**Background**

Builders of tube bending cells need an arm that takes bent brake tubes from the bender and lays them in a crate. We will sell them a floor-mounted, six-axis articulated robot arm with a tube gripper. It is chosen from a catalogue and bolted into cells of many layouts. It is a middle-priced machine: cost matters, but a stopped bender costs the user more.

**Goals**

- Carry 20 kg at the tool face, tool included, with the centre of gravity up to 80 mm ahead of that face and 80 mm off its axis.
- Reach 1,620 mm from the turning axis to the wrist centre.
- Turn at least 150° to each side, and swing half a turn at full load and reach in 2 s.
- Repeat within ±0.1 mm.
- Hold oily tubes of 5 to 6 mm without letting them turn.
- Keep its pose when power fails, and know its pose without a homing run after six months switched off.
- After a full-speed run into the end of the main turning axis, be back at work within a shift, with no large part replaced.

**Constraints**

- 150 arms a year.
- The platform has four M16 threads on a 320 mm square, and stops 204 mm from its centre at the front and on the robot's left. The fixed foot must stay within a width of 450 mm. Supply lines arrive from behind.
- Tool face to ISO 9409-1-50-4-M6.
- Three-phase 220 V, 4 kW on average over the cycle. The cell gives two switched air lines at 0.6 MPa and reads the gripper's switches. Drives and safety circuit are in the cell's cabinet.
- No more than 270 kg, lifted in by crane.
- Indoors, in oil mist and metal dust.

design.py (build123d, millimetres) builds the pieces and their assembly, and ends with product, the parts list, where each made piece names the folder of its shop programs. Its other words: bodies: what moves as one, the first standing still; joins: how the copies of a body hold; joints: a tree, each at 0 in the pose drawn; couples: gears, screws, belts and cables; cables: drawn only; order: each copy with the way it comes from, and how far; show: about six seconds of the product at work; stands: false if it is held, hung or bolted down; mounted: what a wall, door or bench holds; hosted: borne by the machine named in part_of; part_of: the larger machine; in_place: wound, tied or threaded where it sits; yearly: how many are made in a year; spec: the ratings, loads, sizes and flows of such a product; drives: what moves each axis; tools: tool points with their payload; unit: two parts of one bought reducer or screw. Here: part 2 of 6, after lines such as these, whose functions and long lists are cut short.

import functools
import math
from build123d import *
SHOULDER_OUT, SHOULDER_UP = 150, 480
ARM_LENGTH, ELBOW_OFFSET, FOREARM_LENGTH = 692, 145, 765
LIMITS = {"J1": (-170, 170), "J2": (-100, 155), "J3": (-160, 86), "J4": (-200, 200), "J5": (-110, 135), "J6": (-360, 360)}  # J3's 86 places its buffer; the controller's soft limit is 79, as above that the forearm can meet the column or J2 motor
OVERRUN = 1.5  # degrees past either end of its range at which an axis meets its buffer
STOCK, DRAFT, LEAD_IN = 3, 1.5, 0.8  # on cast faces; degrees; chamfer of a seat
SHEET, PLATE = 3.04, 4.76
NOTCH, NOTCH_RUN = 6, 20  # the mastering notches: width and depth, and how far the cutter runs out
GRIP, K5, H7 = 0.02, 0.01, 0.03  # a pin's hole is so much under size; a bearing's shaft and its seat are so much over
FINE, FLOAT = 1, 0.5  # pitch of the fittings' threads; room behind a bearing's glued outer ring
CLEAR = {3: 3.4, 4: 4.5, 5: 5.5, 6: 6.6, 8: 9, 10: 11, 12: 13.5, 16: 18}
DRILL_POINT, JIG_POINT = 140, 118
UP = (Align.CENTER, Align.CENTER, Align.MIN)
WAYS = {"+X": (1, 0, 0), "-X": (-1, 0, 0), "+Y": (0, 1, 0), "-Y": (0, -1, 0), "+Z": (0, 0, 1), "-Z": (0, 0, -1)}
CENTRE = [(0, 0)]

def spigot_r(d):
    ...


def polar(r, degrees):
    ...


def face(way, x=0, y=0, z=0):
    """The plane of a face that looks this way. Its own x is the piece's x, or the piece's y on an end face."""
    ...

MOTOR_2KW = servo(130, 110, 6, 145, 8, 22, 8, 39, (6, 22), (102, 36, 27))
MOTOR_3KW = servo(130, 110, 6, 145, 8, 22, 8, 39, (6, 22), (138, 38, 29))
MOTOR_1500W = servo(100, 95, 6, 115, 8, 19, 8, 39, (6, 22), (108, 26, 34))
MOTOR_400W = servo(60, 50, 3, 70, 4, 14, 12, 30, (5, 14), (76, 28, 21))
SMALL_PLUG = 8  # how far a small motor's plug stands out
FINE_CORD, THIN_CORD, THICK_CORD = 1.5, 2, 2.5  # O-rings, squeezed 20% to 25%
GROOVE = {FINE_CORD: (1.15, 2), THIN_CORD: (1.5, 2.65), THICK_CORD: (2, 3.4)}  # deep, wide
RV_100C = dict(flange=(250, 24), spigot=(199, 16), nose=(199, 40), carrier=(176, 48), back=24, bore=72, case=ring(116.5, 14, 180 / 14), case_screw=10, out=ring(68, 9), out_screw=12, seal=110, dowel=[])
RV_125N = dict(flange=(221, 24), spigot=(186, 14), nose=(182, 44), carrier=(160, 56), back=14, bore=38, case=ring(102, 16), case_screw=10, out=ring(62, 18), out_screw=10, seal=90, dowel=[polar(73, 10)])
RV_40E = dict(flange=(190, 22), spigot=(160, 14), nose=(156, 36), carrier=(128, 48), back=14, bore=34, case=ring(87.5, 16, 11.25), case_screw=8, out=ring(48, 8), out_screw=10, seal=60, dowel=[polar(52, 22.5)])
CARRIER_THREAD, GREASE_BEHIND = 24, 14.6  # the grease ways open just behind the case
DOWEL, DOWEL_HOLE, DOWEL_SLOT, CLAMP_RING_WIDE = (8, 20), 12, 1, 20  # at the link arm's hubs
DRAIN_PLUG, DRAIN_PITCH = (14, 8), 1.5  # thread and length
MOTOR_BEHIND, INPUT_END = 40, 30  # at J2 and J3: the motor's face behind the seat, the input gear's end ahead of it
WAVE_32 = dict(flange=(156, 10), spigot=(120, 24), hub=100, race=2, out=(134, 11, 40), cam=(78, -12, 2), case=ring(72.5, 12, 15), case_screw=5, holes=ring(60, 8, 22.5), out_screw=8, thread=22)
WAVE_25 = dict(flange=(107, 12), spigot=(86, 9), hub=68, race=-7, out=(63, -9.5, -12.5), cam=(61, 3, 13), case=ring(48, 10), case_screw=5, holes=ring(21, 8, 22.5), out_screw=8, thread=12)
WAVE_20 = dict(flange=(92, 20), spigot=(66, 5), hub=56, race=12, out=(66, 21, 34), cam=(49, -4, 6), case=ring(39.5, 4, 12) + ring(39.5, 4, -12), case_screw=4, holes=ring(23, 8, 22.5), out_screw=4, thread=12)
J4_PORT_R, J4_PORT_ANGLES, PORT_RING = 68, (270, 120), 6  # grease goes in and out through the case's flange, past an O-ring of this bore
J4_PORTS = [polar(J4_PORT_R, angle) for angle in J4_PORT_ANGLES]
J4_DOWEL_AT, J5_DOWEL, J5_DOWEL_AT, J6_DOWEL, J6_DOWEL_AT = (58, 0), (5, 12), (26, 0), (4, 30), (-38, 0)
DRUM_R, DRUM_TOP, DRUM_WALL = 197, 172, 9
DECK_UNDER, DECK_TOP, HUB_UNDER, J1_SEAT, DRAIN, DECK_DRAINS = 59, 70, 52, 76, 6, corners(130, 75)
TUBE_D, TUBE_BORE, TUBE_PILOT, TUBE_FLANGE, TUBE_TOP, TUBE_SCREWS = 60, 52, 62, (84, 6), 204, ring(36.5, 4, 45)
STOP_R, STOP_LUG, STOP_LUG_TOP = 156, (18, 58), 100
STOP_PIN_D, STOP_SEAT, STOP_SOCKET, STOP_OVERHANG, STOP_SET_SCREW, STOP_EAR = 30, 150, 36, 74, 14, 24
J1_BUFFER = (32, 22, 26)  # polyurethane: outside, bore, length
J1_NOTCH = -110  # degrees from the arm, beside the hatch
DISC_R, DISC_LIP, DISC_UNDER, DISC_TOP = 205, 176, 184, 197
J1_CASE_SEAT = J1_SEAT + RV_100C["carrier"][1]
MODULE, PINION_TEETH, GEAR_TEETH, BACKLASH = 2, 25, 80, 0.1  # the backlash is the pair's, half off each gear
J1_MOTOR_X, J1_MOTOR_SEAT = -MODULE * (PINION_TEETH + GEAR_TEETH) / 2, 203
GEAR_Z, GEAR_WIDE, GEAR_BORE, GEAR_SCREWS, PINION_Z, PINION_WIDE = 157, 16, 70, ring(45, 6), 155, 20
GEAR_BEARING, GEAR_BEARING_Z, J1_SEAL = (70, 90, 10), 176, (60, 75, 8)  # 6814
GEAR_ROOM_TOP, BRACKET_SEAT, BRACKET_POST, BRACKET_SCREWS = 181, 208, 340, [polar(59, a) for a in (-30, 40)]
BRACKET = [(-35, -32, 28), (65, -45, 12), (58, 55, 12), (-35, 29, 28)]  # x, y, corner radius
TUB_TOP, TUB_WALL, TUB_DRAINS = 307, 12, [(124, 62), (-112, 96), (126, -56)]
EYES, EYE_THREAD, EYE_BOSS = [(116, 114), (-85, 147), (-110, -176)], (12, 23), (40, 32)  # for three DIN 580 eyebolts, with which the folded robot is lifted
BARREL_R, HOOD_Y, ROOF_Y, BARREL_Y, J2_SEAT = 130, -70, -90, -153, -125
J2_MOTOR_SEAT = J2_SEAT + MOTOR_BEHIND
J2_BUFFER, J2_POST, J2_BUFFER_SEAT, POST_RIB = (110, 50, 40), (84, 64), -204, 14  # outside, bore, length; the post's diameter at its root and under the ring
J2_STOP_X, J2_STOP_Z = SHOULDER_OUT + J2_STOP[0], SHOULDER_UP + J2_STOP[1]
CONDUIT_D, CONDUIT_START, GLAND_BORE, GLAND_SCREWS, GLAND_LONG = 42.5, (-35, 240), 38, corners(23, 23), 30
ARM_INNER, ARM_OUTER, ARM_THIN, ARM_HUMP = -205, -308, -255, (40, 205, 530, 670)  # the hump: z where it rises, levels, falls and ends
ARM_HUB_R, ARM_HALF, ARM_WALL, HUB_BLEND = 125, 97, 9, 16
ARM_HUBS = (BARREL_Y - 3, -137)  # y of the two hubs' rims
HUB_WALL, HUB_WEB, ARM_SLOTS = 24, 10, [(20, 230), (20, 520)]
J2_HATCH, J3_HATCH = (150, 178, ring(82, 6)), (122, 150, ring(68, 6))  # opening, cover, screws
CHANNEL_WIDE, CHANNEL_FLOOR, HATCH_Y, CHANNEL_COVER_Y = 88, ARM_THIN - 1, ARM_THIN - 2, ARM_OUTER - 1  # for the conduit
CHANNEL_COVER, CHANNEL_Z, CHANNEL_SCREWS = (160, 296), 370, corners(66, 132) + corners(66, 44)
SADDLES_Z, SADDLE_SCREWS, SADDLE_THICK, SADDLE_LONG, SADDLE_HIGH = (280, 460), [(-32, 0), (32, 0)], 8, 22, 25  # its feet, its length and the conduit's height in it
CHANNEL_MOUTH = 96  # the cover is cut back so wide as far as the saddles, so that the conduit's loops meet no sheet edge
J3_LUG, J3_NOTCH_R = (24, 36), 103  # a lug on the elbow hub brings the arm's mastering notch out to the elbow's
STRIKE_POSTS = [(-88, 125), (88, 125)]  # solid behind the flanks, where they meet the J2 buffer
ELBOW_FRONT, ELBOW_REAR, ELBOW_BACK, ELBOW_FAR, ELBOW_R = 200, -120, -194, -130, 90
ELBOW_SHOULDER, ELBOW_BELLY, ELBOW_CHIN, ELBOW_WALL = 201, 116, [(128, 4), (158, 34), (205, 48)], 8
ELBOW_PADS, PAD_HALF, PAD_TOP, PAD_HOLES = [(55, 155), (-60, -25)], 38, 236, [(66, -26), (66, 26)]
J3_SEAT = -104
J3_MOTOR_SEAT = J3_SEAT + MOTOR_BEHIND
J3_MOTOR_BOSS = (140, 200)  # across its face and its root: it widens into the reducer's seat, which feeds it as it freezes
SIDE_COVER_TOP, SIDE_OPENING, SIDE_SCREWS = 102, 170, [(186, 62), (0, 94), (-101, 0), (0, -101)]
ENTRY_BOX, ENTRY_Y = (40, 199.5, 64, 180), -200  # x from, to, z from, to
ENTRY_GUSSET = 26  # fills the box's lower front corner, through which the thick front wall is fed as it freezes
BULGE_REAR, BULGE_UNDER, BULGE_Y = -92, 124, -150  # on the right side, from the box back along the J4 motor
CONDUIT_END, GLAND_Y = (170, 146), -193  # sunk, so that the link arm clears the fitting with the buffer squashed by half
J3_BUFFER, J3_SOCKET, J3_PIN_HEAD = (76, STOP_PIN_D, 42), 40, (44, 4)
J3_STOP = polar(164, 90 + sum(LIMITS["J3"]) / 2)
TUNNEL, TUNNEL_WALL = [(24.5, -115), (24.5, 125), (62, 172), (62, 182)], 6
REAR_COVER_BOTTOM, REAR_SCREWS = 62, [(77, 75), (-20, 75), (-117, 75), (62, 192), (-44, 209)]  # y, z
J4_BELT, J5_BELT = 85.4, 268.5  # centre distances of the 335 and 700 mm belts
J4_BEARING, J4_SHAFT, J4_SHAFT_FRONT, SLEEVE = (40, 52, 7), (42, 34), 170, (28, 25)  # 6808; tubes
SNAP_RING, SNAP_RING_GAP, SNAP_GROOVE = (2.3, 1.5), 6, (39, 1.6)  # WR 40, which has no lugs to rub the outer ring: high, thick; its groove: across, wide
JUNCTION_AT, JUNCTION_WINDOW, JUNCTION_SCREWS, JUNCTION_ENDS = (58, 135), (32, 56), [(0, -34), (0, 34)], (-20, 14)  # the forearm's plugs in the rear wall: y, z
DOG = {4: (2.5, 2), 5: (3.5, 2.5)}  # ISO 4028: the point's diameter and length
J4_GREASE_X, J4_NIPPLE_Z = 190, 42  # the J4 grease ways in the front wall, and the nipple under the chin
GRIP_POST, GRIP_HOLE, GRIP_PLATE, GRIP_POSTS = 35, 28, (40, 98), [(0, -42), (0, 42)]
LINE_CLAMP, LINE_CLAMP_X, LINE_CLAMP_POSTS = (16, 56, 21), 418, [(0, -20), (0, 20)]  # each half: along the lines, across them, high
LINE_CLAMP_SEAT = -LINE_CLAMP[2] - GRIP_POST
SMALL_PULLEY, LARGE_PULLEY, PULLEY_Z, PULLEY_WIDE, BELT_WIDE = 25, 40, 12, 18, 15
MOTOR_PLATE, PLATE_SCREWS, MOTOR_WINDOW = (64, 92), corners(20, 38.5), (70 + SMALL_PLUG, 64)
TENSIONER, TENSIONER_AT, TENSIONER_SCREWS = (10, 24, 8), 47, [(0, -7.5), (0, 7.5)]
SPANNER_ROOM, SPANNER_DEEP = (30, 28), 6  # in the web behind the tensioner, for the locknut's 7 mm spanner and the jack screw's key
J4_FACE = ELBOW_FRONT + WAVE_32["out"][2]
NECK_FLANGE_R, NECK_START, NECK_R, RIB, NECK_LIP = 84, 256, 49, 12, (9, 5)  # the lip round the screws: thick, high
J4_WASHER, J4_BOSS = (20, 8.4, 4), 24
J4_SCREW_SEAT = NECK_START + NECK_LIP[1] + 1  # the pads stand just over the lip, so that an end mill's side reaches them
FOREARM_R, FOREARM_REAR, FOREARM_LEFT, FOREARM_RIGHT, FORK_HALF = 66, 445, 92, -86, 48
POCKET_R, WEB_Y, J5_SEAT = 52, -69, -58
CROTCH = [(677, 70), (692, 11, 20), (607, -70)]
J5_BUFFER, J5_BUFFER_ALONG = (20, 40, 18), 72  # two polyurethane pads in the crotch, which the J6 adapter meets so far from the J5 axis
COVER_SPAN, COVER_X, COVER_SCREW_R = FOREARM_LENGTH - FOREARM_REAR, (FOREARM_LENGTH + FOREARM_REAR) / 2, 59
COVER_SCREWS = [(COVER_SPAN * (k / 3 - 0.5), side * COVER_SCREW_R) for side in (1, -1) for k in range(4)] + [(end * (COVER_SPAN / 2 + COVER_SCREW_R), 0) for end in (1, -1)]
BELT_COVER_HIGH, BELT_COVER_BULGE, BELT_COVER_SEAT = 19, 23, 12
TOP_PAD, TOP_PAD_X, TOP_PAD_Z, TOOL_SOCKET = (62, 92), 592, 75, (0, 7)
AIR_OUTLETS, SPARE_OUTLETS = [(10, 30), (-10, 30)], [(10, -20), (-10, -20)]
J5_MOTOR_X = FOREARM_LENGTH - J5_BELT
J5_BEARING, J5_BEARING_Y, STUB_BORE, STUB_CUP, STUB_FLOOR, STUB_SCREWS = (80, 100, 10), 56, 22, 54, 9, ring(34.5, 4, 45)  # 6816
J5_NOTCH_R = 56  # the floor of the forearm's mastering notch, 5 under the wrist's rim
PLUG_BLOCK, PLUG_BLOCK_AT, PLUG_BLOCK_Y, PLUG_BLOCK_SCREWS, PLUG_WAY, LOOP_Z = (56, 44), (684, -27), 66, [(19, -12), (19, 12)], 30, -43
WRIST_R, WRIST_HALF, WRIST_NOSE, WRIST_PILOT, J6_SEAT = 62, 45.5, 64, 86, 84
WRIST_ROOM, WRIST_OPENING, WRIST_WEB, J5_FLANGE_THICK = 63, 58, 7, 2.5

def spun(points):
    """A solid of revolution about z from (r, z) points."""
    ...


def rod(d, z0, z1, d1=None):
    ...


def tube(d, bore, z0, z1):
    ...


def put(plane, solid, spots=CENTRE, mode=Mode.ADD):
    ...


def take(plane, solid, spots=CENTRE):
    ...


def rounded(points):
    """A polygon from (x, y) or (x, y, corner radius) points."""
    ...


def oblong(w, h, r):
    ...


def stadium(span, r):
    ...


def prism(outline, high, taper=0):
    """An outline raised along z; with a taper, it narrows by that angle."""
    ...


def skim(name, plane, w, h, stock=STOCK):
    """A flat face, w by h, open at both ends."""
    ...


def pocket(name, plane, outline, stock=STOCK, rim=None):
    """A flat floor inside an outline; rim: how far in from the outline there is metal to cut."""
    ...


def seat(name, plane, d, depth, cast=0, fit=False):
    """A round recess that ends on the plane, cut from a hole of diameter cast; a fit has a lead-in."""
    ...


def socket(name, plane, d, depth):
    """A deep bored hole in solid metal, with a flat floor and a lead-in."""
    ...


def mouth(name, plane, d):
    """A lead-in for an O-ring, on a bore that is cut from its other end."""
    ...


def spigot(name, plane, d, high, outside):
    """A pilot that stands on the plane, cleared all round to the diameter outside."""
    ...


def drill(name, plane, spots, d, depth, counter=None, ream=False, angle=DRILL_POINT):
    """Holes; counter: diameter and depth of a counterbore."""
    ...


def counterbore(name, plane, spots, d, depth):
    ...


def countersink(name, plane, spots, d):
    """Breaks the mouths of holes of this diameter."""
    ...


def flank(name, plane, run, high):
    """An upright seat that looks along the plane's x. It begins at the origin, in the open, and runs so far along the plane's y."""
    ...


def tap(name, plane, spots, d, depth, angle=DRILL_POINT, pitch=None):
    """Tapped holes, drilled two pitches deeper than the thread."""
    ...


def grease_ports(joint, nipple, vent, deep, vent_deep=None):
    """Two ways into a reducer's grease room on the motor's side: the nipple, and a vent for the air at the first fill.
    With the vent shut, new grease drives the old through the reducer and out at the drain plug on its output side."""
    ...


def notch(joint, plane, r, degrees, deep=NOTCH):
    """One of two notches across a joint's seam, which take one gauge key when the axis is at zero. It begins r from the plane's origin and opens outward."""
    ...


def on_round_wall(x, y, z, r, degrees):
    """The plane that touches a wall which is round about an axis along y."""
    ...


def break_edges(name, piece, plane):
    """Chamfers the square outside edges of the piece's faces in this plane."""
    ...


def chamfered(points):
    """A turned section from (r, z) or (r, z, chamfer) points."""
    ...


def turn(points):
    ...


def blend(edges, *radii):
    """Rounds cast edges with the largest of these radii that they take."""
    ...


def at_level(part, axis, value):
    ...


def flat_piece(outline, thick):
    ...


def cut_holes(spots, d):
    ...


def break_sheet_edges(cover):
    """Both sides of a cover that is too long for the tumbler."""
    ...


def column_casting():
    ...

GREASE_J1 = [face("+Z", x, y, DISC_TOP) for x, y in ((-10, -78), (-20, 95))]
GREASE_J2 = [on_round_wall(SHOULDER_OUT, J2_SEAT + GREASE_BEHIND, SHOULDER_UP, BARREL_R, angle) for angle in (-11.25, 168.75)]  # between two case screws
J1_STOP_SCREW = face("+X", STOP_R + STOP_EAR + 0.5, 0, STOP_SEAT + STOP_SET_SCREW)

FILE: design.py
def make_column():
    with BuildPart() as column:
        add(column_casting())
        drill("drains", face("+Z", z=DISC_TOP), TUB_DRAINS, DRAIN, DISC_TOP - DISC_UNDER + 1)
        grease_ports("J1", *GREASE_J1, DISC_TOP - GEAR_ROOM_TOP + 2)
        under = face("-Z", z=J1_CASE_SEAT)
        seat("J1 case seat", under, 262, STOCK + 1, 186)
        ear = face("-Z", STOP_R, 0, STOP_SEAT)
        seat("stop pin's ear", ear, STOP_PIN_D + 10, STOCK + 1)
        socket("stop pin's socket", ear, STOP_PIN_D, STOP_SOCKET)
        tap("stop pin's set screw", J1_STOP_SCREW, CENTRE, 6, STOP_EAR - STOP_PIN_D / 2 + 3, JIG_POINT)
        notch("J1", face("-Z", z=DISC_LIP), DRUM_R - 9, -J1_NOTCH)
        seat("J1 case pilot", under.offset(-18), RV_100C["spigot"][0], 18, 193, fit=True)
        seat("bearing boss", face("-Z", z=GEAR_BEARING_Z), 114, STOCK + 1, 68)
        bearing = face("-Z", z=GEAR_BEARING_Z + GEAR_BEARING[2])
        seat("centre gear bearing", bearing, GEAR_BEARING[1] + H7, GEAR_BEARING[2], 68, fit=True)
        seat("bearing relief", bearing.offset(-1.5), 82, 1.5, 68)
        seat("lip seal", bearing.offset(-1.5 - J1_SEAL[2]), J1_SEAL[1], J1_SEAL[2], 68, fit=True)
        tap("J1 case screws", under, RV_100C["case"], 10, 19)
        motor = face("+Z", J1_MOTOR_X, 0, J1_MOTOR_SEAT)
        pocket("J1 motor seat", motor, oblong(132, 132, 12), STOCK + 1, 44)
        seat("J1 motor pilot", motor.offset(-6.5), MOTOR_2KW["spigot"], 6.5, 66, fit=True)
        tap("J1 motor screws", motor, MOTOR_2KW["holes"], 8, 14)
        for x, y in BRACKET_SCREWS:
            seat("seat of a bracket post", face("+Z", x, y, BRACKET_SEAT), 36, STOCK + 1)
        tap("bracket posts", face("+Z", z=BRACKET_SEAT), BRACKET_SCREWS, 8, 15)
        for x, y in EYES:
            seat("seat of an eyebolt", face("+Z", x, y, TUB_TOP), 36, STOCK + 1)
        tap("eyebolts", face("+Z", z=TUB_TOP), EYES, *EYE_THREAD)
        far = face("-Y", SHOULDER_OUT, BARREL_Y, SHOULDER_UP)
        seat("barrel rim", far, 2 * BARREL_R + 6, STOCK + 1, 214)
        case = face("-Y", SHOULDER_OUT, J2_SEAT, SHOULDER_UP)
        seat("J2 case seat", case, RV_125N["flange"][0] + 2, J2_SEAT - BARREL_Y, 180)
        seat("J2 case pilot", case.offset(-16), RV_125N["spigot"][0], 16, 180, fit=True)
        seat("J2 motor pilot", case.offset(-MOTOR_BEHIND - STOCK - 1), MOTOR_3KW["spigot"], MOTOR_BEHIND + STOCK - 16, 104, fit=True)
        tap("J2 case screws", case, RV_125N["case"], 10, 19)
        post = face("-Y", J2_STOP_X, J2_BUFFER_SEAT, J2_STOP_Z)
        seat("end of the J2 buffer's post", post.offset(J2_BUFFER[2]), J2_POST[1], STOCK + 1)
        spigot("J2 buffer's post", post, J2_BUFFER[1] - 0.2, J2_BUFFER[2], J2_POST[0])
        tap("J2 buffer screw", post.offset(J2_BUFFER[2]), CENTRE, 12, 24)
        gland = face("-Y", CONDUIT_START[0], BARREL_Y, CONDUIT_START[1])
        pocket("conduit seat", gland, oblong(72, 72, 11), STOCK + 1)
        tap("conduit screws", gland, GLAND_SCREWS, 5, 11)
        break_edges("barrel rim and conduit seat", column, far)
        notch("J2", far, BARREL_R - 10, 180)
        motor = face("+Y", SHOULDER_OUT, J2_MOTOR_SEAT, SHOULDER_UP)
        seat("J2 motor seat", motor, 180, STOCK + 1, 104)
        break_edges("step round the J2 motor's seat", column, motor.offset(STOCK))
        mouth("J2 motor pilot", motor, MOTOR_3KW["spigot"])
        tap("J2 motor screws", motor, MOTOR_3KW["holes"], 8, 15)
        grease_ports("J2", *GREASE_J2, 43)
    return column.part


def make_harness_bracket():
    with BuildPart() as bracket:  # holds the cables at the top of their straight run on the J1 axis
        flat_piece(rounded(BRACKET), SHEET)
        cut_holes(CENTRE, TUBE_BORE)
        cut_holes(BRACKET_SCREWS, CLEAR[8])
    return bracket.part


STOP_PIN_R, STOP_SHOULDER = spigot_r(STOP_PIN_D), STOP_OVERHANG - J1_BUFFER[2]
J1_STOP_PIN = [(0, -STOP_SOCKET), (STOP_PIN_R, -STOP_SOCKET, 1), (STOP_PIN_R, STOP_SHOULDER, 0.5), ((J1_BUFFER[1] - 0.1) / 2, STOP_SHOULDER),
               ((J1_BUFFER[1] - 0.1) / 2, STOP_OVERHANG, 1), (0, STOP_OVERHANG)]


def make_j1_stop_pin():
    with BuildPart() as pin:
        turn(J1_STOP_PIN)
    return pin.part


def gear_outline(teeth):
    """Involute teeth, 20 degrees, one tooth on +x."""
    pitch = MODULE * teeth / 2
    base, tip, root = pitch * math.cos(math.radians(20)), pitch + MODULE, pitch - 1.25 * MODULE
    involute = lambda r: math.tan(math.acos(base / r)) - math.acos(base / r)
    half = lambda r: math.degrees((math.pi * MODULE - BACKLASH) / (4 * pitch) + involute(pitch) - involute(max(r, base)))
    radii = [root + (tip - root) * k / 5 for k in range(6)]
    edges = []
    for a in (360 * k / teeth for k in range(teeth)):
        rise, fall = [polar(r, a - half(r)) for r in radii], [polar(r, a + half(r)) for r in radii[::-1]]
        edges += [Edge.make_spline([Vector(p) for p in rise]), Edge.make_three_point_arc(rise[-1], polar(tip, a), fall[0]), Edge.make_spline([Vector(p) for p in fall]),
                  Edge.make_three_point_arc(fall[-1], polar(root, a + 180 / teeth), polar(root, a + 360 / teeth - half(root)))]
    return Face(Wire(edges))


GEAR_R, GEAR_HUB = MODULE * (GEAR_TEETH + 2) / 2, GEAR_BEARING_Z - GEAR_Z
CENTRE_GEAR = [(GEAR_BORE / 2, 0, LEAD_IN), (GEAR_R, 0), (GEAR_R, GEAR_WIDE), (38, GEAR_WIDE, 1), (38, GEAR_HUB, 0.5), (GEAR_BORE / 2, GEAR_HUB, 0.5)]
PINION_R, PINION_LONG, PINION_RECESS = MODULE * (PINION_TEETH + 2) / 2, J1_MOTOR_SEAT - MOTOR_2KW["shoulder"] - PINION_Z, 8.5
PINION = [(14.5, 0, 0.5), (PINION_R, 0), (PINION_R, PINION_WIDE), (20, PINION_WIDE, 1), (20, PINION_LONG, 1), (11, PINION_LONG, LEAD_IN), (11, PINION_RECESS), (14.5, PINION_RECESS)]
KEYWAY_TOP = 2.8  # DIN 6885, over the bore, for a 6 mm key


def make_centre_gear():
    with BuildPart() as gear:
        turn(CENTRE_GEAR)
        add(prism(gear_outline(GEAR_TEETH), GEAR_HUB), mode=Mode.INTERSECT)
        drill("screws", face("+Z", z=GEAR_WIDE), GEAR_SCREWS, CLEAR[5], GEAR_WIDE + 0.5, (9.5, 6))
    return gear.part


def make_pinion():
    with BuildPart() as pinion:
        turn(PINION)
        add(prism(gear_outline(PINION_TEETH), PINION_LONG), mode=Mode.INTERSECT)
        Box(11 + KEYWAY_TOP, 6, 2 * PINION_LONG, align=(Align.MIN, Align.CENTER, Align.CENTER), mode=Mode.SUBTRACT)
    return pinion.part


# ---- Link arm
def arm_outline(inset):
    with BuildSketch() as outline:
        Circle(ARM_HUB_R - inset)
        with Locations((0, ARM_LENGTH / 2)):
            SlotCenterToCenter(ARM_LENGTH, 2 * (ARM_HALF - inset), rotation=90)
        fillet(outline.vertices().filter_by(lambda v: 40 < v.Y < 120), 220 + inset)
    return outline.face()


def arm_channel(wall=0):
    """The conduit's channel through the hump, which opens out round the two hatches."""
    with BuildSketch() as outline:
        with Locations((0, ARM_LENGTH / 2)):
            Rectangle(CHANNEL_WIDE + 2 * wall, ARM_LENGTH)
        for z, hatch in ((0, J2_HATCH), (ARM_LENGTH, J3_HATCH)):
            with Locations((0, z)):
                Circle(hatch[1] / 2 + 7 + wall)
        fillet(outline.vertices().filter_by(lambda v: abs(abs(v.X) - CHANNEL_WIDE / 2 - wall) < 0.01), 30 - wall)
    return prism(outline.face(), 64 + wall, -2).moved(face("-Y", y=CHANNEL_FLOOR + wall).location)


def arm_body(wall, y0, edge):
    """The arm from y0 outward, inset by wall: a broad round shoulder, parallel flanks, and an outer side that sinks toward both hubs."""
    with BuildPart() as body:
        extrude(face("-Y", y=y0) * arm_outline(wall), y0 - ARM_OUTER + 5, taper=2.5)
        thin, thick, (rises, levels, falls, ends) = ARM_THIN + wall, ARM_OUTER + wall, ARM_HUMP
        side = [(y0 + 1, -140), (thin, -140), (thin, rises, 60 + wall), (thick, levels, 200 - wall), (thick, falls, 200 - wall), (thin, ends, 60 + wall), (thin, 800), (y0 + 1, 800)]
        put(face("+X", -140), prism(rounded(side), 280), mode=Mode.INTERSECT)
        flanks = body.faces().filter_by(lambda f: abs(f.normal_at().Y) < 0.2)
        blend([e for f in flanks for e in f.edges() if e.bounding_box().max.Y < y0 - 20], edge)
    return body.part


ARM_ENDS = [dict(name="J2", z=0, unit=RV_125N, seat=J2_SEAT - RV_125N["carrier"][1], rim=ARM_HUBS[0], r=ARM_HUB_R, hatch=J2_HATCH),
            dict(name="J3", z=ARM_LENGTH, unit=RV_40E, seat=J3_SEAT - RV_40E["carrier"][1], rim=ARM_HUBS[1], r=ARM_HALF, hatch=J3_HATCH)]


def hub_step(end):
    """Where the seat of the reducer's carrier widens to clear its case."""
    return end["seat"] + end["unit"]["carrier"][1] - end["unit"]["nose"][1] - 3


def link_arm_outside():
    with BuildPart() as body:
        add(arm_body(0, ARM_INNER, 14))
        put(face("-Y", 0, ARM_OUTER + 6, CHANNEL_Z), prism(oblong(CHANNEL_COVER[0] + 4, CHANNEL_COVER[1] + 4, 12), STOCK + 7, 2))
        add(arm_channel(), mode=Mode.SUBTRACT)
        with BuildPart(mode=Mode.PRIVATE) as cove:  # where the inner side meets the shoulder hub
            put(face("+Y", y=ARM_INNER), tube(2 * (ARM_HUB_R + HUB_BLEND - 1), 2 * ARM_HUB_R - 12, 0, HUB_BLEND - 1))
            put(face("+Y", y=ARM_INNER + HUB_BLEND + 0.1), Solid.make_torus(ARM_HUB_R + HUB_BLEND - 1.5, HUB_BLEND), mode=Mode.SUBTRACT)
            extrude(face("-Y", y=ARM_INNER) * arm_outline(1.5), -HUB_BLEND, taper=3, mode=Mode.INTERSECT)
        add(cove.part)
        put(face("+Y", 0, ARM_INNER, ARM_LENGTH - ARM_HALF), prism(oblong(*J3_LUG, 5), ARM_HUBS[1] + STOCK - ARM_INNER, DRAFT))
        for end in ARM_ENDS:
            put(face("+Y", z=end["z"]), rod(2 * end["r"], ARM_INNER, end["rim"] + STOCK, 2 * end["r"] - 3))
            put(face("-Y", z=end["z"]), rod(end["hatch"][1] + 4, -ARM_THIN - 5, STOCK - HATCH_Y, end["hatch"][1] + 2))
            pilot = end["unit"]["carrier"][0]
            r, wide, step = pilot / 2 - STOCK, end["unit"]["nose"][0] / 2 - 1, hub_step(end) + STOCK
            well = [(0, end["seat"] + STOCK), (r - 0.3, end["seat"] + STOCK, 2), (r, step), (wide - 0.5, step, 2), (wide, end["rim"] + STOCK), (0, end["rim"] + STOCK)]
            take(face("+Y", z=end["z"]), spun(chamfered(well)))
        for z in SADDLES_Z:
            put(face("-Y", 0, CHANNEL_FLOOR + 1, z), prism(oblong(82, 24, 8), STOCK + 2, 5))
    return body.part


def link_arm_room():
    with BuildPart() as room:
        add(arm_body(ARM_WALL, ARM_INNER - ARM_WALL, 6))
        add(arm_channel(ARM_WALL), mode=Mode.SUBTRACT)
        take(face("-Y"), rod(44, -ARM_INNER, -ARM_OUTER), STRIKE_POSTS)
        for end in ARM_ENDS:
            r, floor = end["unit"]["out"][0][0] - 12, -end["seat"] + HUB_WALL + STOCK
            well = [(0, HUB_WEB - end["seat"]), (r - 12, HUB_WEB - end["seat"]), (r + 1, floor), (end["hatch"][0] / 2, floor, 2), (end["hatch"][0] / 2, 10 - HATCH_Y), (0, 10 - HATCH_Y)]
            put(face("-Y", z=end["z"]), spun(chamfered(well)))
        put(face("-Y", y=ARM_INNER + 2), prism(stadium(32, 5.5), ARM_WALL + 4), ARM_SLOTS)
    return room.part


def link_arm_casting():
    return link_arm_outside().cut(link_arm_room())


def make_link_arm():
    with BuildPart() as arm:
        add(link_arm_casting())
        for end in ARM_ENDS:
            name, unit, (opening, cover, screws) = end["name"], end["unit"], end["hatch"]
            pilot, rim = unit["carrier"][0], face("+Y", 0, end["rim"], end["z"])
            nose = hub_step(end)
            seat(f"{name} hub rim", rim, 2 * end["r"] + 6, STOCK + 1, pilot - 2 * STOCK)
            if name == "J2":
                seat("room for the case screws", rim.offset(-5), unit["flange"][0] + 3, 5, pilot - 2 * STOCK)
            seat(f"room for the {name} case", face("+Y", 0, nose, end["z"]), unit["nose"][0] + 5, end["rim"] - nose, pilot - 2 * STOCK)
            hub = face("+Y", 0, end["seat"], end["z"])
            seat(f"{name} carrier seat", hub, pilot, nose - end["seat"], fit=True)
            drill(f"{name} carrier screws", hub, unit["out"], CLEAR[10], HUB_WALL + STOCK + 0.5)
            drill(f"{name} dowel", hub, [(x, -y) for x, y in unit["dowel"]], DOWEL[0] - GRIP, DOWEL_HOLE, ream=True)
            if name == "J3":
                pocket("J3 lug", face("+Y", 0, end["rim"], ARM_LENGTH - ARM_HALF), oblong(J3_LUG[0] + 12, J3_LUG[1] + 12, 10), STOCK + 1)
            break_edges(f"{name} hub rim", arm, rim)
            notch(name, rim, *((end["r"] - 7, 180) if name == "J2" else (J3_NOTCH_R, 90)))
            hatch = face("-Y", 0, HATCH_Y, end["z"])
            seat(f"{name} cover seat", hatch, cover + 10, STOCK + 1, opening)
            seat(f"{name} screw seat", face("-Y", 0, end["seat"] - HUB_WALL, end["z"]), opening - 4, STOCK + 1, 2 * unit["out"][0][0] - 26)
            tap(f"{name} drain plug", face("-Y", 0, end["seat"] - HUB_WEB, end["z"]), CENTRE, DRAIN_PLUG[0], HUB_WEB + 3, pitch=DRAIN_PITCH)
            tap(f"{name} cover screws", hatch, screws, 4, 13)
        for z in SADDLES_Z:
            pad = face("-Y", 0, HATCH_Y, z)
            pocket("saddle seat", pad, oblong(86, 30, 11), STOCK + 1)
            tap("saddle screws", pad, SADDLE_SCREWS, 5, 13)
        top = face("-Y", 0, CHANNEL_COVER_Y, CHANNEL_Z)
        skim("channel cover seat", top, CHANNEL_COVER[0] + 10, CHANNEL_COVER[1] + 12)
        tap("channel cover screws", top, CHANNEL_SCREWS, 4, 13)
        break_edges("seats of covers and saddles", arm, face("-Y", y=HATCH_Y))
        break_edges("channel cover seat", arm, top)
    return arm.part

def clamp_ring(unit):
    """Spreads the carrier screws' 38 kN each over the hub, so that their heads don't sink into it."""
    circle = 2 * unit["out"][0][0]
    with BuildPart() as piece:
        put(Plane.XY, tube(circle + CLAMP_RING_WIDE, circle - CLAMP_RING_WIDE, 0, PLATE))
        cut_holes(unit["out"], CLEAR[unit["out_screw"]])
    return piece.part


def make_j2_clamp_ring():
    return clamp_ring(RV_125N)


def make_j3_clamp_ring():
    return clamp_ring(RV_40E)


def make_shoulder_cover():
    with BuildPart() as cover:
        put(Plane.XY, rod(J2_HATCH[1], 0, SHEET))
        cut_holes(J2_HATCH[2], CLEAR[4])
    return cover.part


def make_channel_cover():
    with BuildPart() as cover:
        flat_piece(oblong(*CHANNEL_COVER, 10), SHEET)
        cut_holes(CHANNEL_SCREWS, CLEAR[4])
        mouths = [(0, z - CHANNEL_Z + side * CHANNEL_MOUTH / 2) for z, side in zip(SADDLES_Z, (-1, 1))]
        take(Plane.XY, prism(oblong(CHANNEL_MOUTH, CHANNEL_MOUTH, 10), SHEET), mouths)
    return cover.part


def make_arm_top_cover():
    with BuildPart() as cover:
        put(Plane.XY, rod(J3_HATCH[1], 0, SHEET))
        cut_holes(J3_HATCH[2], CLEAR[4])
    return cover.part


# ---- Elbow
def elbow_profile(inset=0, top=260):
    """Seen from the side: a round belly about J3, a chin, and upright front and rear faces."""
    r, (x, z) = ELBOW_BELLY, ELBOW_CHIN[0]
    touch = math.degrees(math.atan2(z, x) - math.acos(r / math.hypot(x, z)))
    rear = (ELBOW_REAR - 5, 55)
    back = math.degrees(math.atan2(rear[1], rear[0]) + math.acos(r / math.hypot(*rear)))
    with BuildSketch() as profile:
        with BuildLine():
            ThreePointArc(polar(r, back), (0, -r), polar(r, touch))
            Polyline(polar(r, touch), *ELBOW_CHIN, (ELBOW_CHIN[-1][0], 260), (rear[0], 260), rear, polar(r, back))
        make_face()
        for (x, z), corner in zip(ELBOW_CHIN, (50, 50, 12)):
            fillet(profile.vertices().sort_by_distance((x, z, 0))[0], corner)
        if inset:
            offset(amount=-inset)
        if top < 260:
            with Locations((0, top)):
                Rectangle(600, 300, align=(Align.CENTER, Align.MIN), mode=Mode.SUBTRACT)
    return profile.face()


def elbow_section(inset=0, bottom=-130, far=ELBOW_FAR):
    """Seen from the front: round over J4, with a lower shoulder on the right for the J4 motor."""
    r, top = ELBOW_R - inset, ELBOW_SHOULDER - inset
    meet = (-math.sqrt(r * r - (top - ELBOW_OFFSET) ** 2), top)
    with BuildSketch() as section:
        with BuildLine():
            ThreePointArc((r, ELBOW_OFFSET), (0, ELBOW_OFFSET + r), meet)
            Polyline(meet, (far + inset, top - 1.5), (far + inset, bottom + inset), (r, bottom + inset), (r, ELBOW_OFFSET))
        make_face()
        fillet(section.vertices().sort_by_distance((*meet, 0))[0], 16 + inset)
        fillet(section.vertices().filter_by(lambda v: v.X < far + inset + 1 or v.Y < bottom + inset + 1), 11 - inset)
    return section.face()


def both_ways(outline, left, right, taper=1.2):
    """An outline in x and z, drawn from the parting at y = 0 to y = left and y = right, with draft."""
    far = prism(outline, -right, taper).moved(face("-Y").location)
    near = prism(outline, left, taper).moved(face("-Y").location).mirror(Plane.XZ)
    return far.fuse(near)


def elbow_bulge(inset=0):
    rear, front, under, top = BULGE_REAR + inset, ENTRY_BOX[0] + 24, BULGE_UNDER + inset, ENTRY_BOX[3] - inset - 1
    outline = rounded([(rear, under, 14 - inset), (front, under), (front, top), (rear, top, 14 - inset)])
    return prism(outline, ELBOW_FAR + 4 - BULGE_Y, 2).moved(face("-Y", y=ELBOW_FAR + 4 + inset).location)


def elbow_outside():
    x0, x1, z0, z1 = ENTRY_BOX
    with BuildPart() as body:
        add(both_ways(elbow_profile(), ELBOW_R + 1, ELBOW_FAR - 1))
        put(face("+X", -150), prism(elbow_section(), 400), mode=Mode.INTERSECT)
        for a, b in ELBOW_PADS:
            roof = [(-PAD_HALF, 215), (PAD_HALF, 215), (PAD_HALF, PAD_TOP + STOCK - 1), (0, PAD_TOP + STOCK), (-PAD_HALF, PAD_TOP + STOCK - 1)]
            put(face("+X", a), prism(rounded(roof), b - a))
        # the box that the conduit enters, clear of the link arm's hub
        box = [(x0, 100, 8), (86, z0, 30), (x1, z0, 10), (x1, z1, 10), (x0, z1, 10)]
        put(face("-Y", y=ELBOW_FAR + 4), prism(rounded(box), ELBOW_FAR + 4 - ENTRY_Y + STOCK, DRAFT))
        add(elbow_bulge())
        take(face("-Y"), rod(2 * ARM_HALF + 8, -ELBOW_FAR, 210, 2 * ARM_HALF + 13))
        take(face("-Y"), spun([(0, -J3_SEAT - 16), (77, -J3_SEAT - 16), (77.5, -J3_SEAT + STOCK), (92.5, -J3_SEAT + STOCK), (93.2, -ELBOW_FAR), (0, -ELBOW_FAR)]))
    return body.part


def elbow_room():
    x0, x1, z0, z1 = ENTRY_BOX
    with BuildPart() as room:
        put(face("-Y", y=ELBOW_R), prism(elbow_profile(ELBOW_WALL + 1), 230))
        put(face("+X", ELBOW_REAR + 12), prism(elbow_section(ELBOW_WALL), ELBOW_FRONT - 20 - ELBOW_REAR - 12), mode=Mode.INTERSECT)
        take(face("-Y"), rod(2 * (ELBOW_BELLY - ELBOW_WALL), -J3_MOTOR_SEAT + 14, 140))
        take(face("-Y"), rod(J3_MOTOR_BOSS[0], -J3_MOTOR_SEAT - STOCK, -J3_MOTOR_SEAT + 14, J3_MOTOR_BOSS[1]))
        take(face("+Y", 40, ELBOW_R - 14, -10), prism(oblong(340, 240, 10), 20))
        along_j4 = face("+X", z=ELBOW_OFFSET)
        take(along_j4, spun([(0, TUNNEL[0][1]), *[(r + TUNNEL_WALL, x - TUNNEL_WALL / 2 * (0 < k < 3)) for k, (r, x) in enumerate(TUNNEL)], (0, TUNNEL[-1][1])]))
        put(along_j4, spun([(0, TUNNEL[0][1]), *TUNNEL, (0, TUNNEL[-1][1])]))
        put(face("-Y"), rod(MOTOR_1500W["spigot"] - 2 * STOCK, 0, 90))
        put(face("+Y"), rod(SIDE_OPENING, 60, ELBOW_R + 5))
        put(face("+X", z=ELBOW_OFFSET), rod(WAVE_32["spigot"][0] - 2 * STOCK, 170, ELBOW_FRONT + 10))
        rear = face("+X", ELBOW_REAR - 10, 0, ELBOW_OFFSET)
        put(rear, rod(J4_BEARING[1] - 2 * STOCK, 0, 30))
        put(rear, prism(oblong(*MOTOR_WINDOW, 6), 30), [(SMALL_PLUG / 2 - J4_BELT, 0)])
        put(face("+X", ELBOW_REAR - 10), prism(oblong(*JUNCTION_WINDOW, 6), 30), [JUNCTION_AT])
        with BuildPart(mode=Mode.PRIVATE) as entry:  # in the box, round the boss of the J3 stop pin
            box = [(x0 + 12, 108, 8), (100, z0 + 13, 8), (x1 - 9 - ENTRY_GUSSET, z0 + 13, 8), (x1 - 9, z0 + 13 + ENTRY_GUSSET, 8), (x1 - 9, z1 - 11, 8), (x0 + 12, z1 - 11, 8)]
            put(face("-Y", y=ELBOW_FAR + 20), prism(rounded(box), ELBOW_FAR + 20 - GLAND_Y - 15))
            take(face("-Y", J3_STOP[0], ELBOW_FAR + 6, J3_STOP[1] + 20), prism(oblong(STOP_PIN_D + 24, STOP_PIN_D + 64, 26), 80))
        add([entry.part, elbow_bulge(ELBOW_WALL + 2)])
        put(face("-Y", CONDUIT_END[0], GLAND_Y + 20, CONDUIT_END[1]), rod(GLAND_BORE, 0, 40))
    return room.part


def elbow_casting():
    return elbow_outside().cut(elbow_room())


GREASE_J3 = [on_round_wall(0, J3_SEAT + GREASE_BEHIND, 0, ELBOW_BELLY - 1.8, angle) for angle in (270, 202.5)]
J4_DRAIN_WAY = Vector(0, *polar(1, J4_PORT_ANGLES[1]))
GREASE_J4 = [face("-Z", J4_GREASE_X, 0, J4_NIPPLE_Z), Plane(Vector(J4_GREASE_X, 0, ELBOW_OFFSET) + J4_DRAIN_WAY * ELBOW_R, WAYS["+X"], J4_DRAIN_WAY)]


def make_elbow_housing():
    with BuildPart() as elbow:
        add(elbow_casting())
        case = face("-Y", y=J3_SEAT)
        seat("J3 case seat", case, RV_40E["flange"][0] + 2, J3_SEAT - ELBOW_FAR, 154)
        seat("J3 case pilot", case.offset(-15.5), RV_40E["spigot"][0], 15.5, 154, fit=True)
        seat("J3 motor pilot", case.offset(-MOTOR_BEHIND - STOCK - 1), MOTOR_1500W["spigot"], MOTOR_BEHIND + STOCK - 15, MOTOR_1500W["spigot"] - 2 * STOCK, fit=True)
        tap("J3 case screws", case, RV_40E["case"], 8, 17)
        mouth("J3 case seat", face("-Y", y=ELBOW_FAR), RV_40E["flange"][0] + 2)
        notch("J3", face("-Y", y=ELBOW_FAR), J3_NOTCH_R, -90)
        box = face("-Y", sum(ENTRY_BOX[:2]) / 2, ENTRY_Y, sum(ENTRY_BOX[2:]) / 2)
        skim("entry box", box, 170, 130)
        gland = face("-Y", CONDUIT_END[0], GLAND_Y, CONDUIT_END[1])
        pocket("conduit seat", face("-Y", CONDUIT_END[0] + 6, GLAND_Y, CONDUIT_END[1] + 6), oblong(76, 76, 6), GLAND_Y - ENTRY_Y)
        tap("conduit screws", gland, GLAND_SCREWS, 5, 11)
        stop = face("-Y", J3_STOP[0], ENTRY_Y, J3_STOP[1])
        socket("stop pin's socket", stop, STOP_PIN_D, J3_SOCKET)
        tap("stop pin's screw", stop.offset(-J3_SOCKET), CENTRE, 10, 23, JIG_POINT)
        side = face("+Y", y=ELBOW_R - SHEET)
        skim("side cover seat", face("+Y", 40, ELBOW_R - SHEET, SIDE_COVER_TOP - 112), 340, 224, SHEET)
        motor = face("+Y", y=J3_MOTOR_SEAT)
        seat("J3 motor seat", motor, 136, STOCK + 1, MOTOR_1500W["spigot"] - 2 * STOCK)
        mouth("J3 motor pilot", motor, MOTOR_1500W["spigot"])
        tap("J3 motor screws", motor, MOTOR_1500W["holes"], 8, 13)
        tap("side cover screws", side, [(x, -z) for x, z in SIDE_SCREWS], 4, 13)
        front = face("+X", ELBOW_FRONT, 0, ELBOW_OFFSET)
        skim("front face", face("+X", ELBOW_FRONT, -55, ELBOW_OFFSET - 3), 310, 204, 5)
        seat("J4 case pilot", front.offset(-22), WAVE_32["spigot"][0], 22, WAVE_32["spigot"][0] - 2 * STOCK, fit=True)
        tap("J4 case screws", front, WAVE_32["case"], 5, 13)
        drill("J4 grease ports", front, J4_PORTS, 4, ELBOW_FRONT - J4_GREASE_X + 3, (PORT_RING + 2 * THIN_CORD + 0.5, GROOVE[THIN_CORD][0]))
        rear = face("-X", ELBOW_REAR, 0, ELBOW_OFFSET)
        skim("rear face", face("-X", ELBOW_REAR, -20, 115), 240, 260, 5)
        seat("J4 shaft bearing", rear.offset(-J4_BEARING[2] - FLOAT), J4_BEARING[1] + H7, J4_BEARING[2] + FLOAT, J4_BEARING[1] - 2 * STOCK, fit=True)
        tap("motor plate screws", rear, [(x - J4_BELT, y) for x, y in PLATE_SCREWS], 5, 14)
        tap("junction screws", face("-X", ELBOW_REAR, *JUNCTION_AT), JUNCTION_SCREWS, 4, 14)
        tap("grip posts", rear, GRIP_POSTS, 5, 14)
        tap("rear cover screws", face("-X", ELBOW_REAR), [(y, -z) for y, z in REAR_SCREWS], 5, 14)
        pads = face("+Z", 38, 0, PAD_TOP)
        skim("top pads", pads, 240, 100)
        tap("equipment holes", face("+Z", z=PAD_TOP), PAD_HOLES, 6, 7)
        countersink("equipment holes", face("+Z", z=PAD_TOP), PAD_HOLES, 6)
        for name, plane in (("top pads", pads), ("rear face", rear), ("front face", front), ("side cover seat", side), ("step over the side cover", side.offset(SHEET)),
                            ("conduit seat", gland), ("entry box", box)):
            break_edges(name, elbow, plane)
        notch("J4", front, NECK_FLANGE_R - 5, 90)
        grease_ports("J3", *GREASE_J3, 39)
        grease_ports("J4", *GREASE_J4, ELBOW_OFFSET - J4_PORT_R - J4_NIPPLE_Z + 3, ELBOW_R - J4_PORT_R + 3)
    return elbow.part


J3_PIN_TOP, J3_PIN_SEAT = J3_BUFFER[2] + J3_PIN_HEAD[1], 30
J3_STOP_PIN = [(CLEAR[10] / 2, -J3_SOCKET), (STOP_PIN_R, -J3_SOCKET, 1), (STOP_PIN_R, J3_BUFFER[2]), (J3_PIN_HEAD[0] / 2, J3_BUFFER[2]), (J3_PIN_HEAD[0] / 2, J3_PIN_TOP, 0.5),
               (8.5, J3_PIN_TOP, 0.5), (8.5, J3_PIN_SEAT), (CLEAR[10] / 2, J3_PIN_SEAT)]


def make_j3_stop_pin():
    with BuildPart() as pin:
        turn(J3_STOP_PIN)
    return pin.part


def make_elbow_side_cover():
    with BuildPart() as cover:
        flat_piece(elbow_profile(2.5, SIDE_COVER_TOP - 0.4), SHEET)
        add(prism(oblong(ELBOW_FRONT - ELBOW_REAR - 1, 400, 2), SHEET).moved(Pos((ELBOW_FRONT + ELBOW_REAR) / 2, 0)), mode=Mode.INTERSECT)
        cut_holes(SIDE_SCREWS, CLEAR[4])
        put(Plane.XY, prism(brake_outline(MOTOR_1500W, 1.2), SHEET), mode=Mode.SUBTRACT)
        break_sheet_edges(cover)
    return cover.part


REAR_COVER_DEEP, REAR_COUNTERBORE, REAR_BOSS_R = ELBOW_REAR - ELBOW_BACK, 36, 10.5


def rear_cover_outside():
    """Open toward +z, which is the robot's forward; x is the robot's left and y its up."""
    with BuildPart() as body:
        put(face("+Z", z=STOCK), prism(elbow_section(0, REAR_COVER_BOTTOM), REAR_COVER_DEEP + STOCK, 1.2).mirror(Plane.XY))
        blend(at_level(body, 2, -REAR_COVER_DEEP), 8, 6)
    return body.part


def rear_cover_mouth():
    with BuildSketch() as mouth:
        add(elbow_section(5, REAR_COVER_BOTTOM))
        with Locations(REAR_SCREWS):
            Circle(REAR_BOSS_R, mode=Mode.SUBTRACT)
        fillet(mouth.vertices().filter_by(lambda v: any(abs(math.dist((v.X, v.Y), at) - REAR_BOSS_R) < 0.01 for at in REAR_SCREWS)), 5)
    return mouth.face()


def rear_cover_casting():
    with BuildPart() as cover:
        add(rear_cover_outside())
        with BuildPart(mode=Mode.PRIVATE) as room:
            put(face("+Z", z=STOCK), Solid.extrude_taper(rear_cover_mouth(), (0, 0, 5 - REAR_COVER_DEEP - STOCK), 1.2))
            blend(at_level(room, 2, 5 - REAR_COVER_DEEP), 2.5, 2)
        add(room.part, mode=Mode.SUBTRACT)
    return cover.part


def make_elbow_rear_cover():
    with BuildPart() as cover:
        add(rear_cover_casting())
        skim("joint face", face("+Z", -20, 148, 0), 230, 190)
        break_edges("joint face", cover, face("+Z"))
        drill("screws", face("+Z"), REAR_SCREWS, CLEAR[5], REAR_COVER_DEEP - REAR_COUNTERBORE + 1)
        counterbore("screw heads", face("-Z", z=-REAR_COVER_DEEP), [(y, -z) for y, z in REAR_SCREWS], 10, REAR_COUNTERBORE)
    return cover.part


J4_SHAFT_REAR = ELBOW_REAR - PULLEY_Z - PULLEY_WIDE
J4_SHAFT_LONG, J4_JOURNAL = J4_SHAFT_FRONT - J4_SHAFT_REAR, PULLEY_Z + PULLEY_WIDE + J4_BEARING[2]
J4_END_R, J4_JOURNAL_R, J4_DOGS = (J4_BEARING[0] - 0.02) / 2, (J4_BEARING[0] + K5) / 2, 10  # the dog points sit so far from the front end
J4_INPUT_SHAFT = [(J4_SHAFT[1] / 2, 0), (J4_END_R, 0, LEAD_IN), (J4_END_R, J4_JOURNAL - J4_BEARING[2] - 1), (J4_JOURNAL_R, J4_JOURNAL - J4_BEARING[2] - 0.5), (J4_JOURNAL_R, J4_JOURNAL),
                  (J4_SHAFT[0] / 2, J4_JOURNAL), (J4_SHAFT[0] / 2, J4_SHAFT_LONG - 22), (J4_END_R, J4_SHAFT_LONG - 22), (J4_END_R, J4_SHAFT_LONG, LEAD_IN), (J4_SHAFT[1] / 2, J4_SHAFT_LONG)]
J4_GROOVE_Z = J4_JOURNAL - J4_BEARING[2] - SNAP_GROOVE[1] / 2
SLEEVE_LONG = NECK_START + 10 - J4_SHAFT_REAR


def make_j4_shaft():
    with BuildPart() as shaft:
        turn(J4_INPUT_SHAFT)
        take(Plane.XY.offset(J4_GROOVE_Z), tube(J4_SHAFT[0], SNAP_GROOVE[0], -SNAP_GROOVE[1] / 2, SNAP_GROOVE[1] / 2))
        for way, z, d in (("-Y", PULLEY_WIDE / 2, 4), ("+X", J4_SHAFT_LONG - J4_DOGS, 5), ("+Y", J4_SHAFT_LONG - J4_DOGS, 5)):
            drill("for a dog point", face(way, z=z).offset(J4_END_R), CENTRE, round(DOG[d][0] + 0.1, 1), 4, angle=JIG_POINT)
    return shaft.part


def make_cable_sleeve():
    with BuildPart() as sleeve:
        with BuildSketch():
            Circle(SLEEVE[0] / 2)
            Circle(SLEEVE[1] / 2, mode=Mode.SUBTRACT)
        extrude(amount=SLEEVE_LONG)
    return sleeve.part


def make_grip_plate():
    with BuildPart() as plate:  # holds the forearm's lines still behind the sleeve
        flat_piece(oblong(*GRIP_PLATE, 14), SHEET)
        cut_holes(CENTRE, GRIP_HOLE)
        cut_holes(GRIP_POSTS, CLEAR[5])
    return plate.part


def make_motor_plate():
    with BuildPart() as plate:  # slides along x to tension the belt
        flat_piece(oblong(*MOTOR_PLATE, 4), PLATE)
        take(Plane.XY, prism(stadium(5, CLEAR[5] / 2), PLATE), PLATE_SCREWS)
        cut_holes(CENTRE, MOTOR_400W["spigot"] + 0.3)
        tap("motor screws", face("+Z", z=PLATE), MOTOR_400W["holes"], 4, PLATE + 1.5)
    return plate.part


def make_tensioner():
    long, wide, high = TENSIONER
    with BuildPart() as block:
        Box(long, wide, high, align=UP)
        drill("screws", face("+Z", z=high), TENSIONER_SCREWS, CLEAR[4], high + 0.5)
        tap("jack screw", face("+X", long / 2, 0, high / 2), CENTRE, 4, long + 1.5)
    return block.part


# ---- Forearm
def j5_buffer_seat(limit, side):
    """The floor of a pad's pocket, square to the wrist as it stands just past this limit."""
    floor = face("+Z" if side > 0 else "-Z", J5_BUFFER_ALONG, 0, -side * (WAVE_20["flange"][0] / 2 + J5_BUFFER[2]))
    return Pos(FOREARM_LENGTH, 0, 0) * Rot(0, limit + side * OVERRUN, 0) * floor.location


J5_BUFFER_SEATS = [j5_buffer_seat(limit, side) for limit, side in zip(LIMITS["J5"], (-1, 1))]


def fork_gap():
    with BuildPart() as gap:
        put(face("-Y", y=FORK_HALF), prism(rounded([*CROTCH, (850, -70), (850, 70)]), 2 * FORK_HALF))
        for floor in J5_BUFFER_SEATS:
            put(Plane(floor), prism(oblong(J5_BUFFER[0] + 2, J5_BUFFER[1] + 2, 2), J5_BUFFER[2]))
    return gap.part


def forearm_outside():
    along = face("+X")
    with BuildPart() as body:
        add(both_ways(stadium(COVER_SPAN, FOREARM_R + 1.5).moved(Pos(COVER_X, 0)), FOREARM_LEFT + STOCK, FOREARM_RIGHT - STOCK, 1.1))
        start = ELBOW_FRONT + 2 - STOCK
        lip_r, lip_end = NECK_FLANGE_R - NECK_LIP[0], NECK_START + NECK_LIP[1]
        put(along, spun(chamfered([(0, start), (NECK_FLANGE_R, start), (NECK_FLANGE_R, lip_end, 2), (lip_r + 1, lip_end, 1), (lip_r, NECK_START), (NECK_R, NECK_START, 2), (NECK_R, 420), (0, 420)])))
        with BuildPart(mode=Mode.PRIVATE) as ribs:  # a cross of ribs stiffens the neck
            put(face("+X", NECK_START - 1), prism(oblong(148, RIB, 4), 160))
            put(face("+X", NECK_START - 1), prism(oblong(RIB, 130, 4), 180))
        add(ribs.part)
        out, aside = WAVE_32["holes"][0]
        pad = prism(oblong(2 * J4_BOSS, 2 * aside + J4_BOSS, J4_BOSS / 2), J4_SCREW_SEAT + STOCK + 1 - NECK_START).moved(Pos(out - J4_BOSS / 2, 0))
        for angle in range(0, 360, 90):  # a pad for two screws astride each rib
            put(face("+X", NECK_START - 1), pad.rotate(Axis.Z, angle))
        put(face("+Z", TOP_PAD_X, 0, FOREARM_R - 4), prism(oblong(*TOP_PAD, 5), TOP_PAD_Z + STOCK + 4 - FOREARM_R))
        for sign, y in ((1, FOREARM_LEFT + STOCK), (-1, FOREARM_RIGHT - STOCK)):
            floor = FORK_HALF + 18 + STOCK if sign > 0 else -WEB_Y + STOCK
            take(face("-Y" if sign > 0 else "+Y", COVER_X, y), prism(stadium(COVER_SPAN, POCKET_R), abs(y) - floor, DRAFT))
    return body.part


def forearm_room():
    with BuildPart() as room:
        side = [(FOREARM_REAR - 50, -59, 40), (594, -59, 6), (677, 20, 6), (661, 59, 6), (FOREARM_REAR - 50, 59, 40)]
        put(face("-Y", y=FOREARM_LEFT - 16), prism(rounded(side), FOREARM_LEFT - 16 - WEB_Y - 10))
        add(Solid.extrude(face("-Y", COVER_X, FOREARM_LEFT) * stadium(COVER_SPAN, FOREARM_R - 7), (0, -200, 0)), mode=Mode.INTERSECT)
        put(face("+X"), spun([(0, ELBOW_FRONT - 5), (76.5, ELBOW_FRONT - 5), (76.5, J4_FACE - 11), (64, J4_FACE - 11), (64, J4_FACE - STOCK), (11, J4_FACE - STOCK), (11, NECK_START + 10),
                              (24, NECK_START + 10), (NECK_R - 8, NECK_START + 22), (NECK_R - 8, 420), (0, 420)]))
        put(face("-Y", J5_MOTOR_X - SMALL_PLUG / 2, -40), prism(oblong(*MOTOR_WINDOW, 6), 40))
        put(face("-Y", FOREARM_LENGTH), rod(WAVE_25["spigot"][0] - 2 * STOCK, 0, 80))
        put(face("+Y", FOREARM_LENGTH), rod(J5_BEARING[1] - 10, 0, 80))
        take(face("+Y", LINE_CLAMP_X), rod(16, WEB_Y, LINE_CLAMP_SEAT + STOCK, 14), LINE_CLAMP_POSTS)
    return room.part


def forearm_casting():
    return forearm_outside().cut(fork_gap()).cut(forearm_room())


def make_forearm():
    with BuildPart() as forearm:
        add(forearm_casting())
        rear = face("-X", ELBOW_FRONT + 2)
        seat("skirt rim", rear, 2 * NECK_FLANGE_R + 6, STOCK + 1, 150)
        seat("skirt", face("-X", J4_FACE - 8), WAVE_32["flange"][0] + 3, J4_FACE - 8 - ELBOW_FRONT - 2, 128)
        break_edges("skirt rim", forearm, rear)
        notch("J4", rear, NECK_FLANGE_R - 5, -90)
        joint = face("-X", J4_FACE)
        seat("J4 output seat", joint, WAVE_32["out"][0], 8, 22, fit=True)
        seat("sleeve bore", face("-X", NECK_START + 11), SLEEVE[0] + 0.1, NECK_START + 11 - J4_FACE, 22, fit=True)
        drill("J4 output screws", joint, WAVE_32["holes"], CLEAR[8], J4_SCREW_SEAT + STOCK - J4_FACE + 0.5)
        out, aside = WAVE_32["holes"][0]
        for way, side in ((way, side) for way in ("+Y", "-Y", "+Z", "-Z") for side in (1, -1)):
            floor = face(way, J4_SCREW_SEAT).offset(round(out - J4_WASHER[0] / 2 - 0.5))
            flank("seat of a J4 washer", floor.shift_origin(floor.from_local_coords((0, side * round(aside + J4_BOSS / 2 + 5)))), -side * (J4_BOSS + 5), J4_BOSS)
        drill("J4 dowel", joint, [J4_DOWEL_AT], DOWEL[0] - GRIP, DOWEL_HOLE, ream=True)
        counterbore("seats of the posts", face("+Y", LINE_CLAMP_X, LINE_CLAMP_SEAT + STOCK), LINE_CLAMP_POSTS, 18, STOCK)
        tap("posts of the line clamp", face("-Y", LINE_CLAMP_X, WEB_Y - STOCK), LINE_CLAMP_POSTS, 5, LINE_CLAMP_SEAT - WEB_Y + STOCK + 2)
        right = face("-Y", COVER_X, FOREARM_RIGHT)
        skim("belt cover seat", right, COVER_SPAN + 140, 140)
        pocket("motor plate seat", face("-Y", J5_MOTOR_X + 12, WEB_Y), oblong(116, 98, 10), STOCK + 1)
        behind_tensioner = face("-Y", J5_MOTOR_X + TENSIONER_AT + (TENSIONER[0] + SPANNER_ROOM[0]) / 2, WEB_Y + SPANNER_DEEP)
        pocket("spanner room", behind_tensioner, oblong(*SPANNER_ROOM, 6), SPANNER_DEEP + STOCK + 1)
        case = face("-Y", FOREARM_LENGTH, J5_SEAT)
        seat("J5 case seat", case, WAVE_25["flange"][0] + 1.5, J5_SEAT - FOREARM_RIGHT, WAVE_25["spigot"][0] - 2 * STOCK)
        seat("J5 case pilot", case.offset(-11), WAVE_25["spigot"][0], 11, WAVE_25["spigot"][0] - 2 * STOCK, fit=True)
        tap("J5 case screws", case, WAVE_25["case"], WAVE_25["case_screw"], 12)
        web = face("-Y", J5_MOTOR_X, WEB_Y)
        tap("motor plate screws", web, PLATE_SCREWS, 5, 12)
        tap("tensioner screws", web, [(TENSIONER_AT + x, y) for x, y in TENSIONER_SCREWS], 4, 11.5)
        tap("belt cover screws", right, COVER_SCREWS, 4, 10)
        left = face("+Y", COVER_X, FOREARM_LEFT)
        skim("side cover seat", left, COVER_SPAN + 140, 140)
        bearing = face("+Y", FOREARM_LENGTH, J5_BEARING_Y)
        seat("way to the bearing", bearing.offset(J5_BEARING[2]), J5_BEARING[1] + 7, FOREARM_LEFT - J5_BEARING_Y - J5_BEARING[2], J5_BEARING[1] - 10)
        seat("J5 bearing", bearing.offset(-FLOAT), J5_BEARING[1] + H7, J5_BEARING[2] + FLOAT, J5_BEARING[1] - 10, fit=True)
        block = face("+Y", PLUG_BLOCK_AT[0], PLUG_BLOCK_Y, PLUG_BLOCK_AT[1])
        pocket("plug block seat and cable way", block.moved(Pos(-PLUG_WAY / 2, 0, 0)), oblong(PLUG_BLOCK[0] + PLUG_WAY + 4, PLUG_BLOCK[1] + 4, 6), STOCK + 1)
        tap("plug block screws", block, PLUG_BLOCK_SCREWS, 4, 10)
        tap("side cover screws", left, COVER_SCREWS, 4, 10)
        pad = face("+Z", TOP_PAD_X, 0, TOP_PAD_Z)
        skim("top pad", pad, TOP_PAD[0] + 6, TOP_PAD[1] + 6)
        tap("air outlets and tool socket", pad, [*AIR_OUTLETS, TOOL_SOCKET, *SPARE_OUTLETS], 12, 19, pitch=FINE)
        for name, plane in (("belt cover seat", right), ("side cover seat", left), ("top pad", pad)):
            break_edges(name, forearm, plane)
        notch("J5", face("+Z", FOREARM_LENGTH, FORK_HALF + 2 * NOTCH, FOREARM_R + 0.5), NOTCH, -90, FOREARM_R + 0.5 - J5_NOTCH_R)
    return forearm.part


def make_forearm_cover():
    with BuildPart() as cover:
        flat_piece(stadium(COVER_SPAN, FOREARM_R - 0.5), SHEET)
        cut_holes(COVER_SCREWS, CLEAR[4])
        break_sheet_edges(cover)
    return cover.part


def belt_cover_body(r, lower, start):
    end = COVER_SPAN / 2 + 80
    side = [(-end, start), (end, start), (end, BELT_COVER_BULGE - lower), (80 + lower / 2, BELT_COVER_BULGE - lower, 12), (54 + lower / 2, BELT_COVER_HIGH - lower, 12), (-end, BELT_COVER_HIGH - lower)]
    with BuildPart() as body:
        put(face("+Z", z=start), prism(stadium(COVER_SPAN, r), 50, 2))
        put(face("-Y", y=80), prism(rounded(side), 160), mode=Mode.INTERSECT)
        blend([e for f in body.faces() if abs(f.normal_at().Z) < 0.1 for e in f.edges() if e.bounding_box().min.Z > 8], 2.5)
    return body.part


def belt_cover_outside():
    return belt_cover_body(FOREARM_R, 0, -STOCK)


def belt_cover_casting():
    return belt_cover_outside().cut(belt_cover_body(POCKET_R + 1, 4, -STOCK - 1))

def make_belt_cover():
    with BuildPart() as cover:
        add(belt_cover_casting())
        skim("joint face", face("-Z"), COVER_SPAN + 140, 140)
        break_edges("joint face", cover, face("-Z"))
        for high, spots in ((BELT_COVER_HIGH, [p for p in COVER_SCREWS if p[0] < 70]), (BELT_COVER_BULGE, [p for p in COVER_SCREWS if p[0] > 70])):
            drill("screws", face("+Z", z=high + 2), spots, CLEAR[4], high + 2.5, (7.5, high + 2 - BELT_COVER_SEAT))
            countersink("screws", face("+Z", z=high), spots, 7.5)
    return cover.part


# ---- Wrist
def wrist_outside():
    with BuildPart() as body:
        half = WRIST_HALF + STOCK
        put(face("+Y"), spun([(0, -half), (WRIST_R - 1.2, -half), (WRIST_R, 0), (WRIST_R - 1.2, half), (0, half)]))
        put(face("+X"), rod(2 * WRIST_HALF - 1, 0, WRIST_NOSE + STOCK))
    return body.part


def wrist_room():
    with BuildPart() as room:  # for the J6 motor, with a channel in which its leads go ahead of it to the opening
        put(face("+X", -44), prism(oblong(WRIST_ROOM, WRIST_ROOM, 8), 120))
        put(face("+X", -STUB_BORE / 2, 29.5), prism(oblong(8, 16, 2), 87))
    return room.part
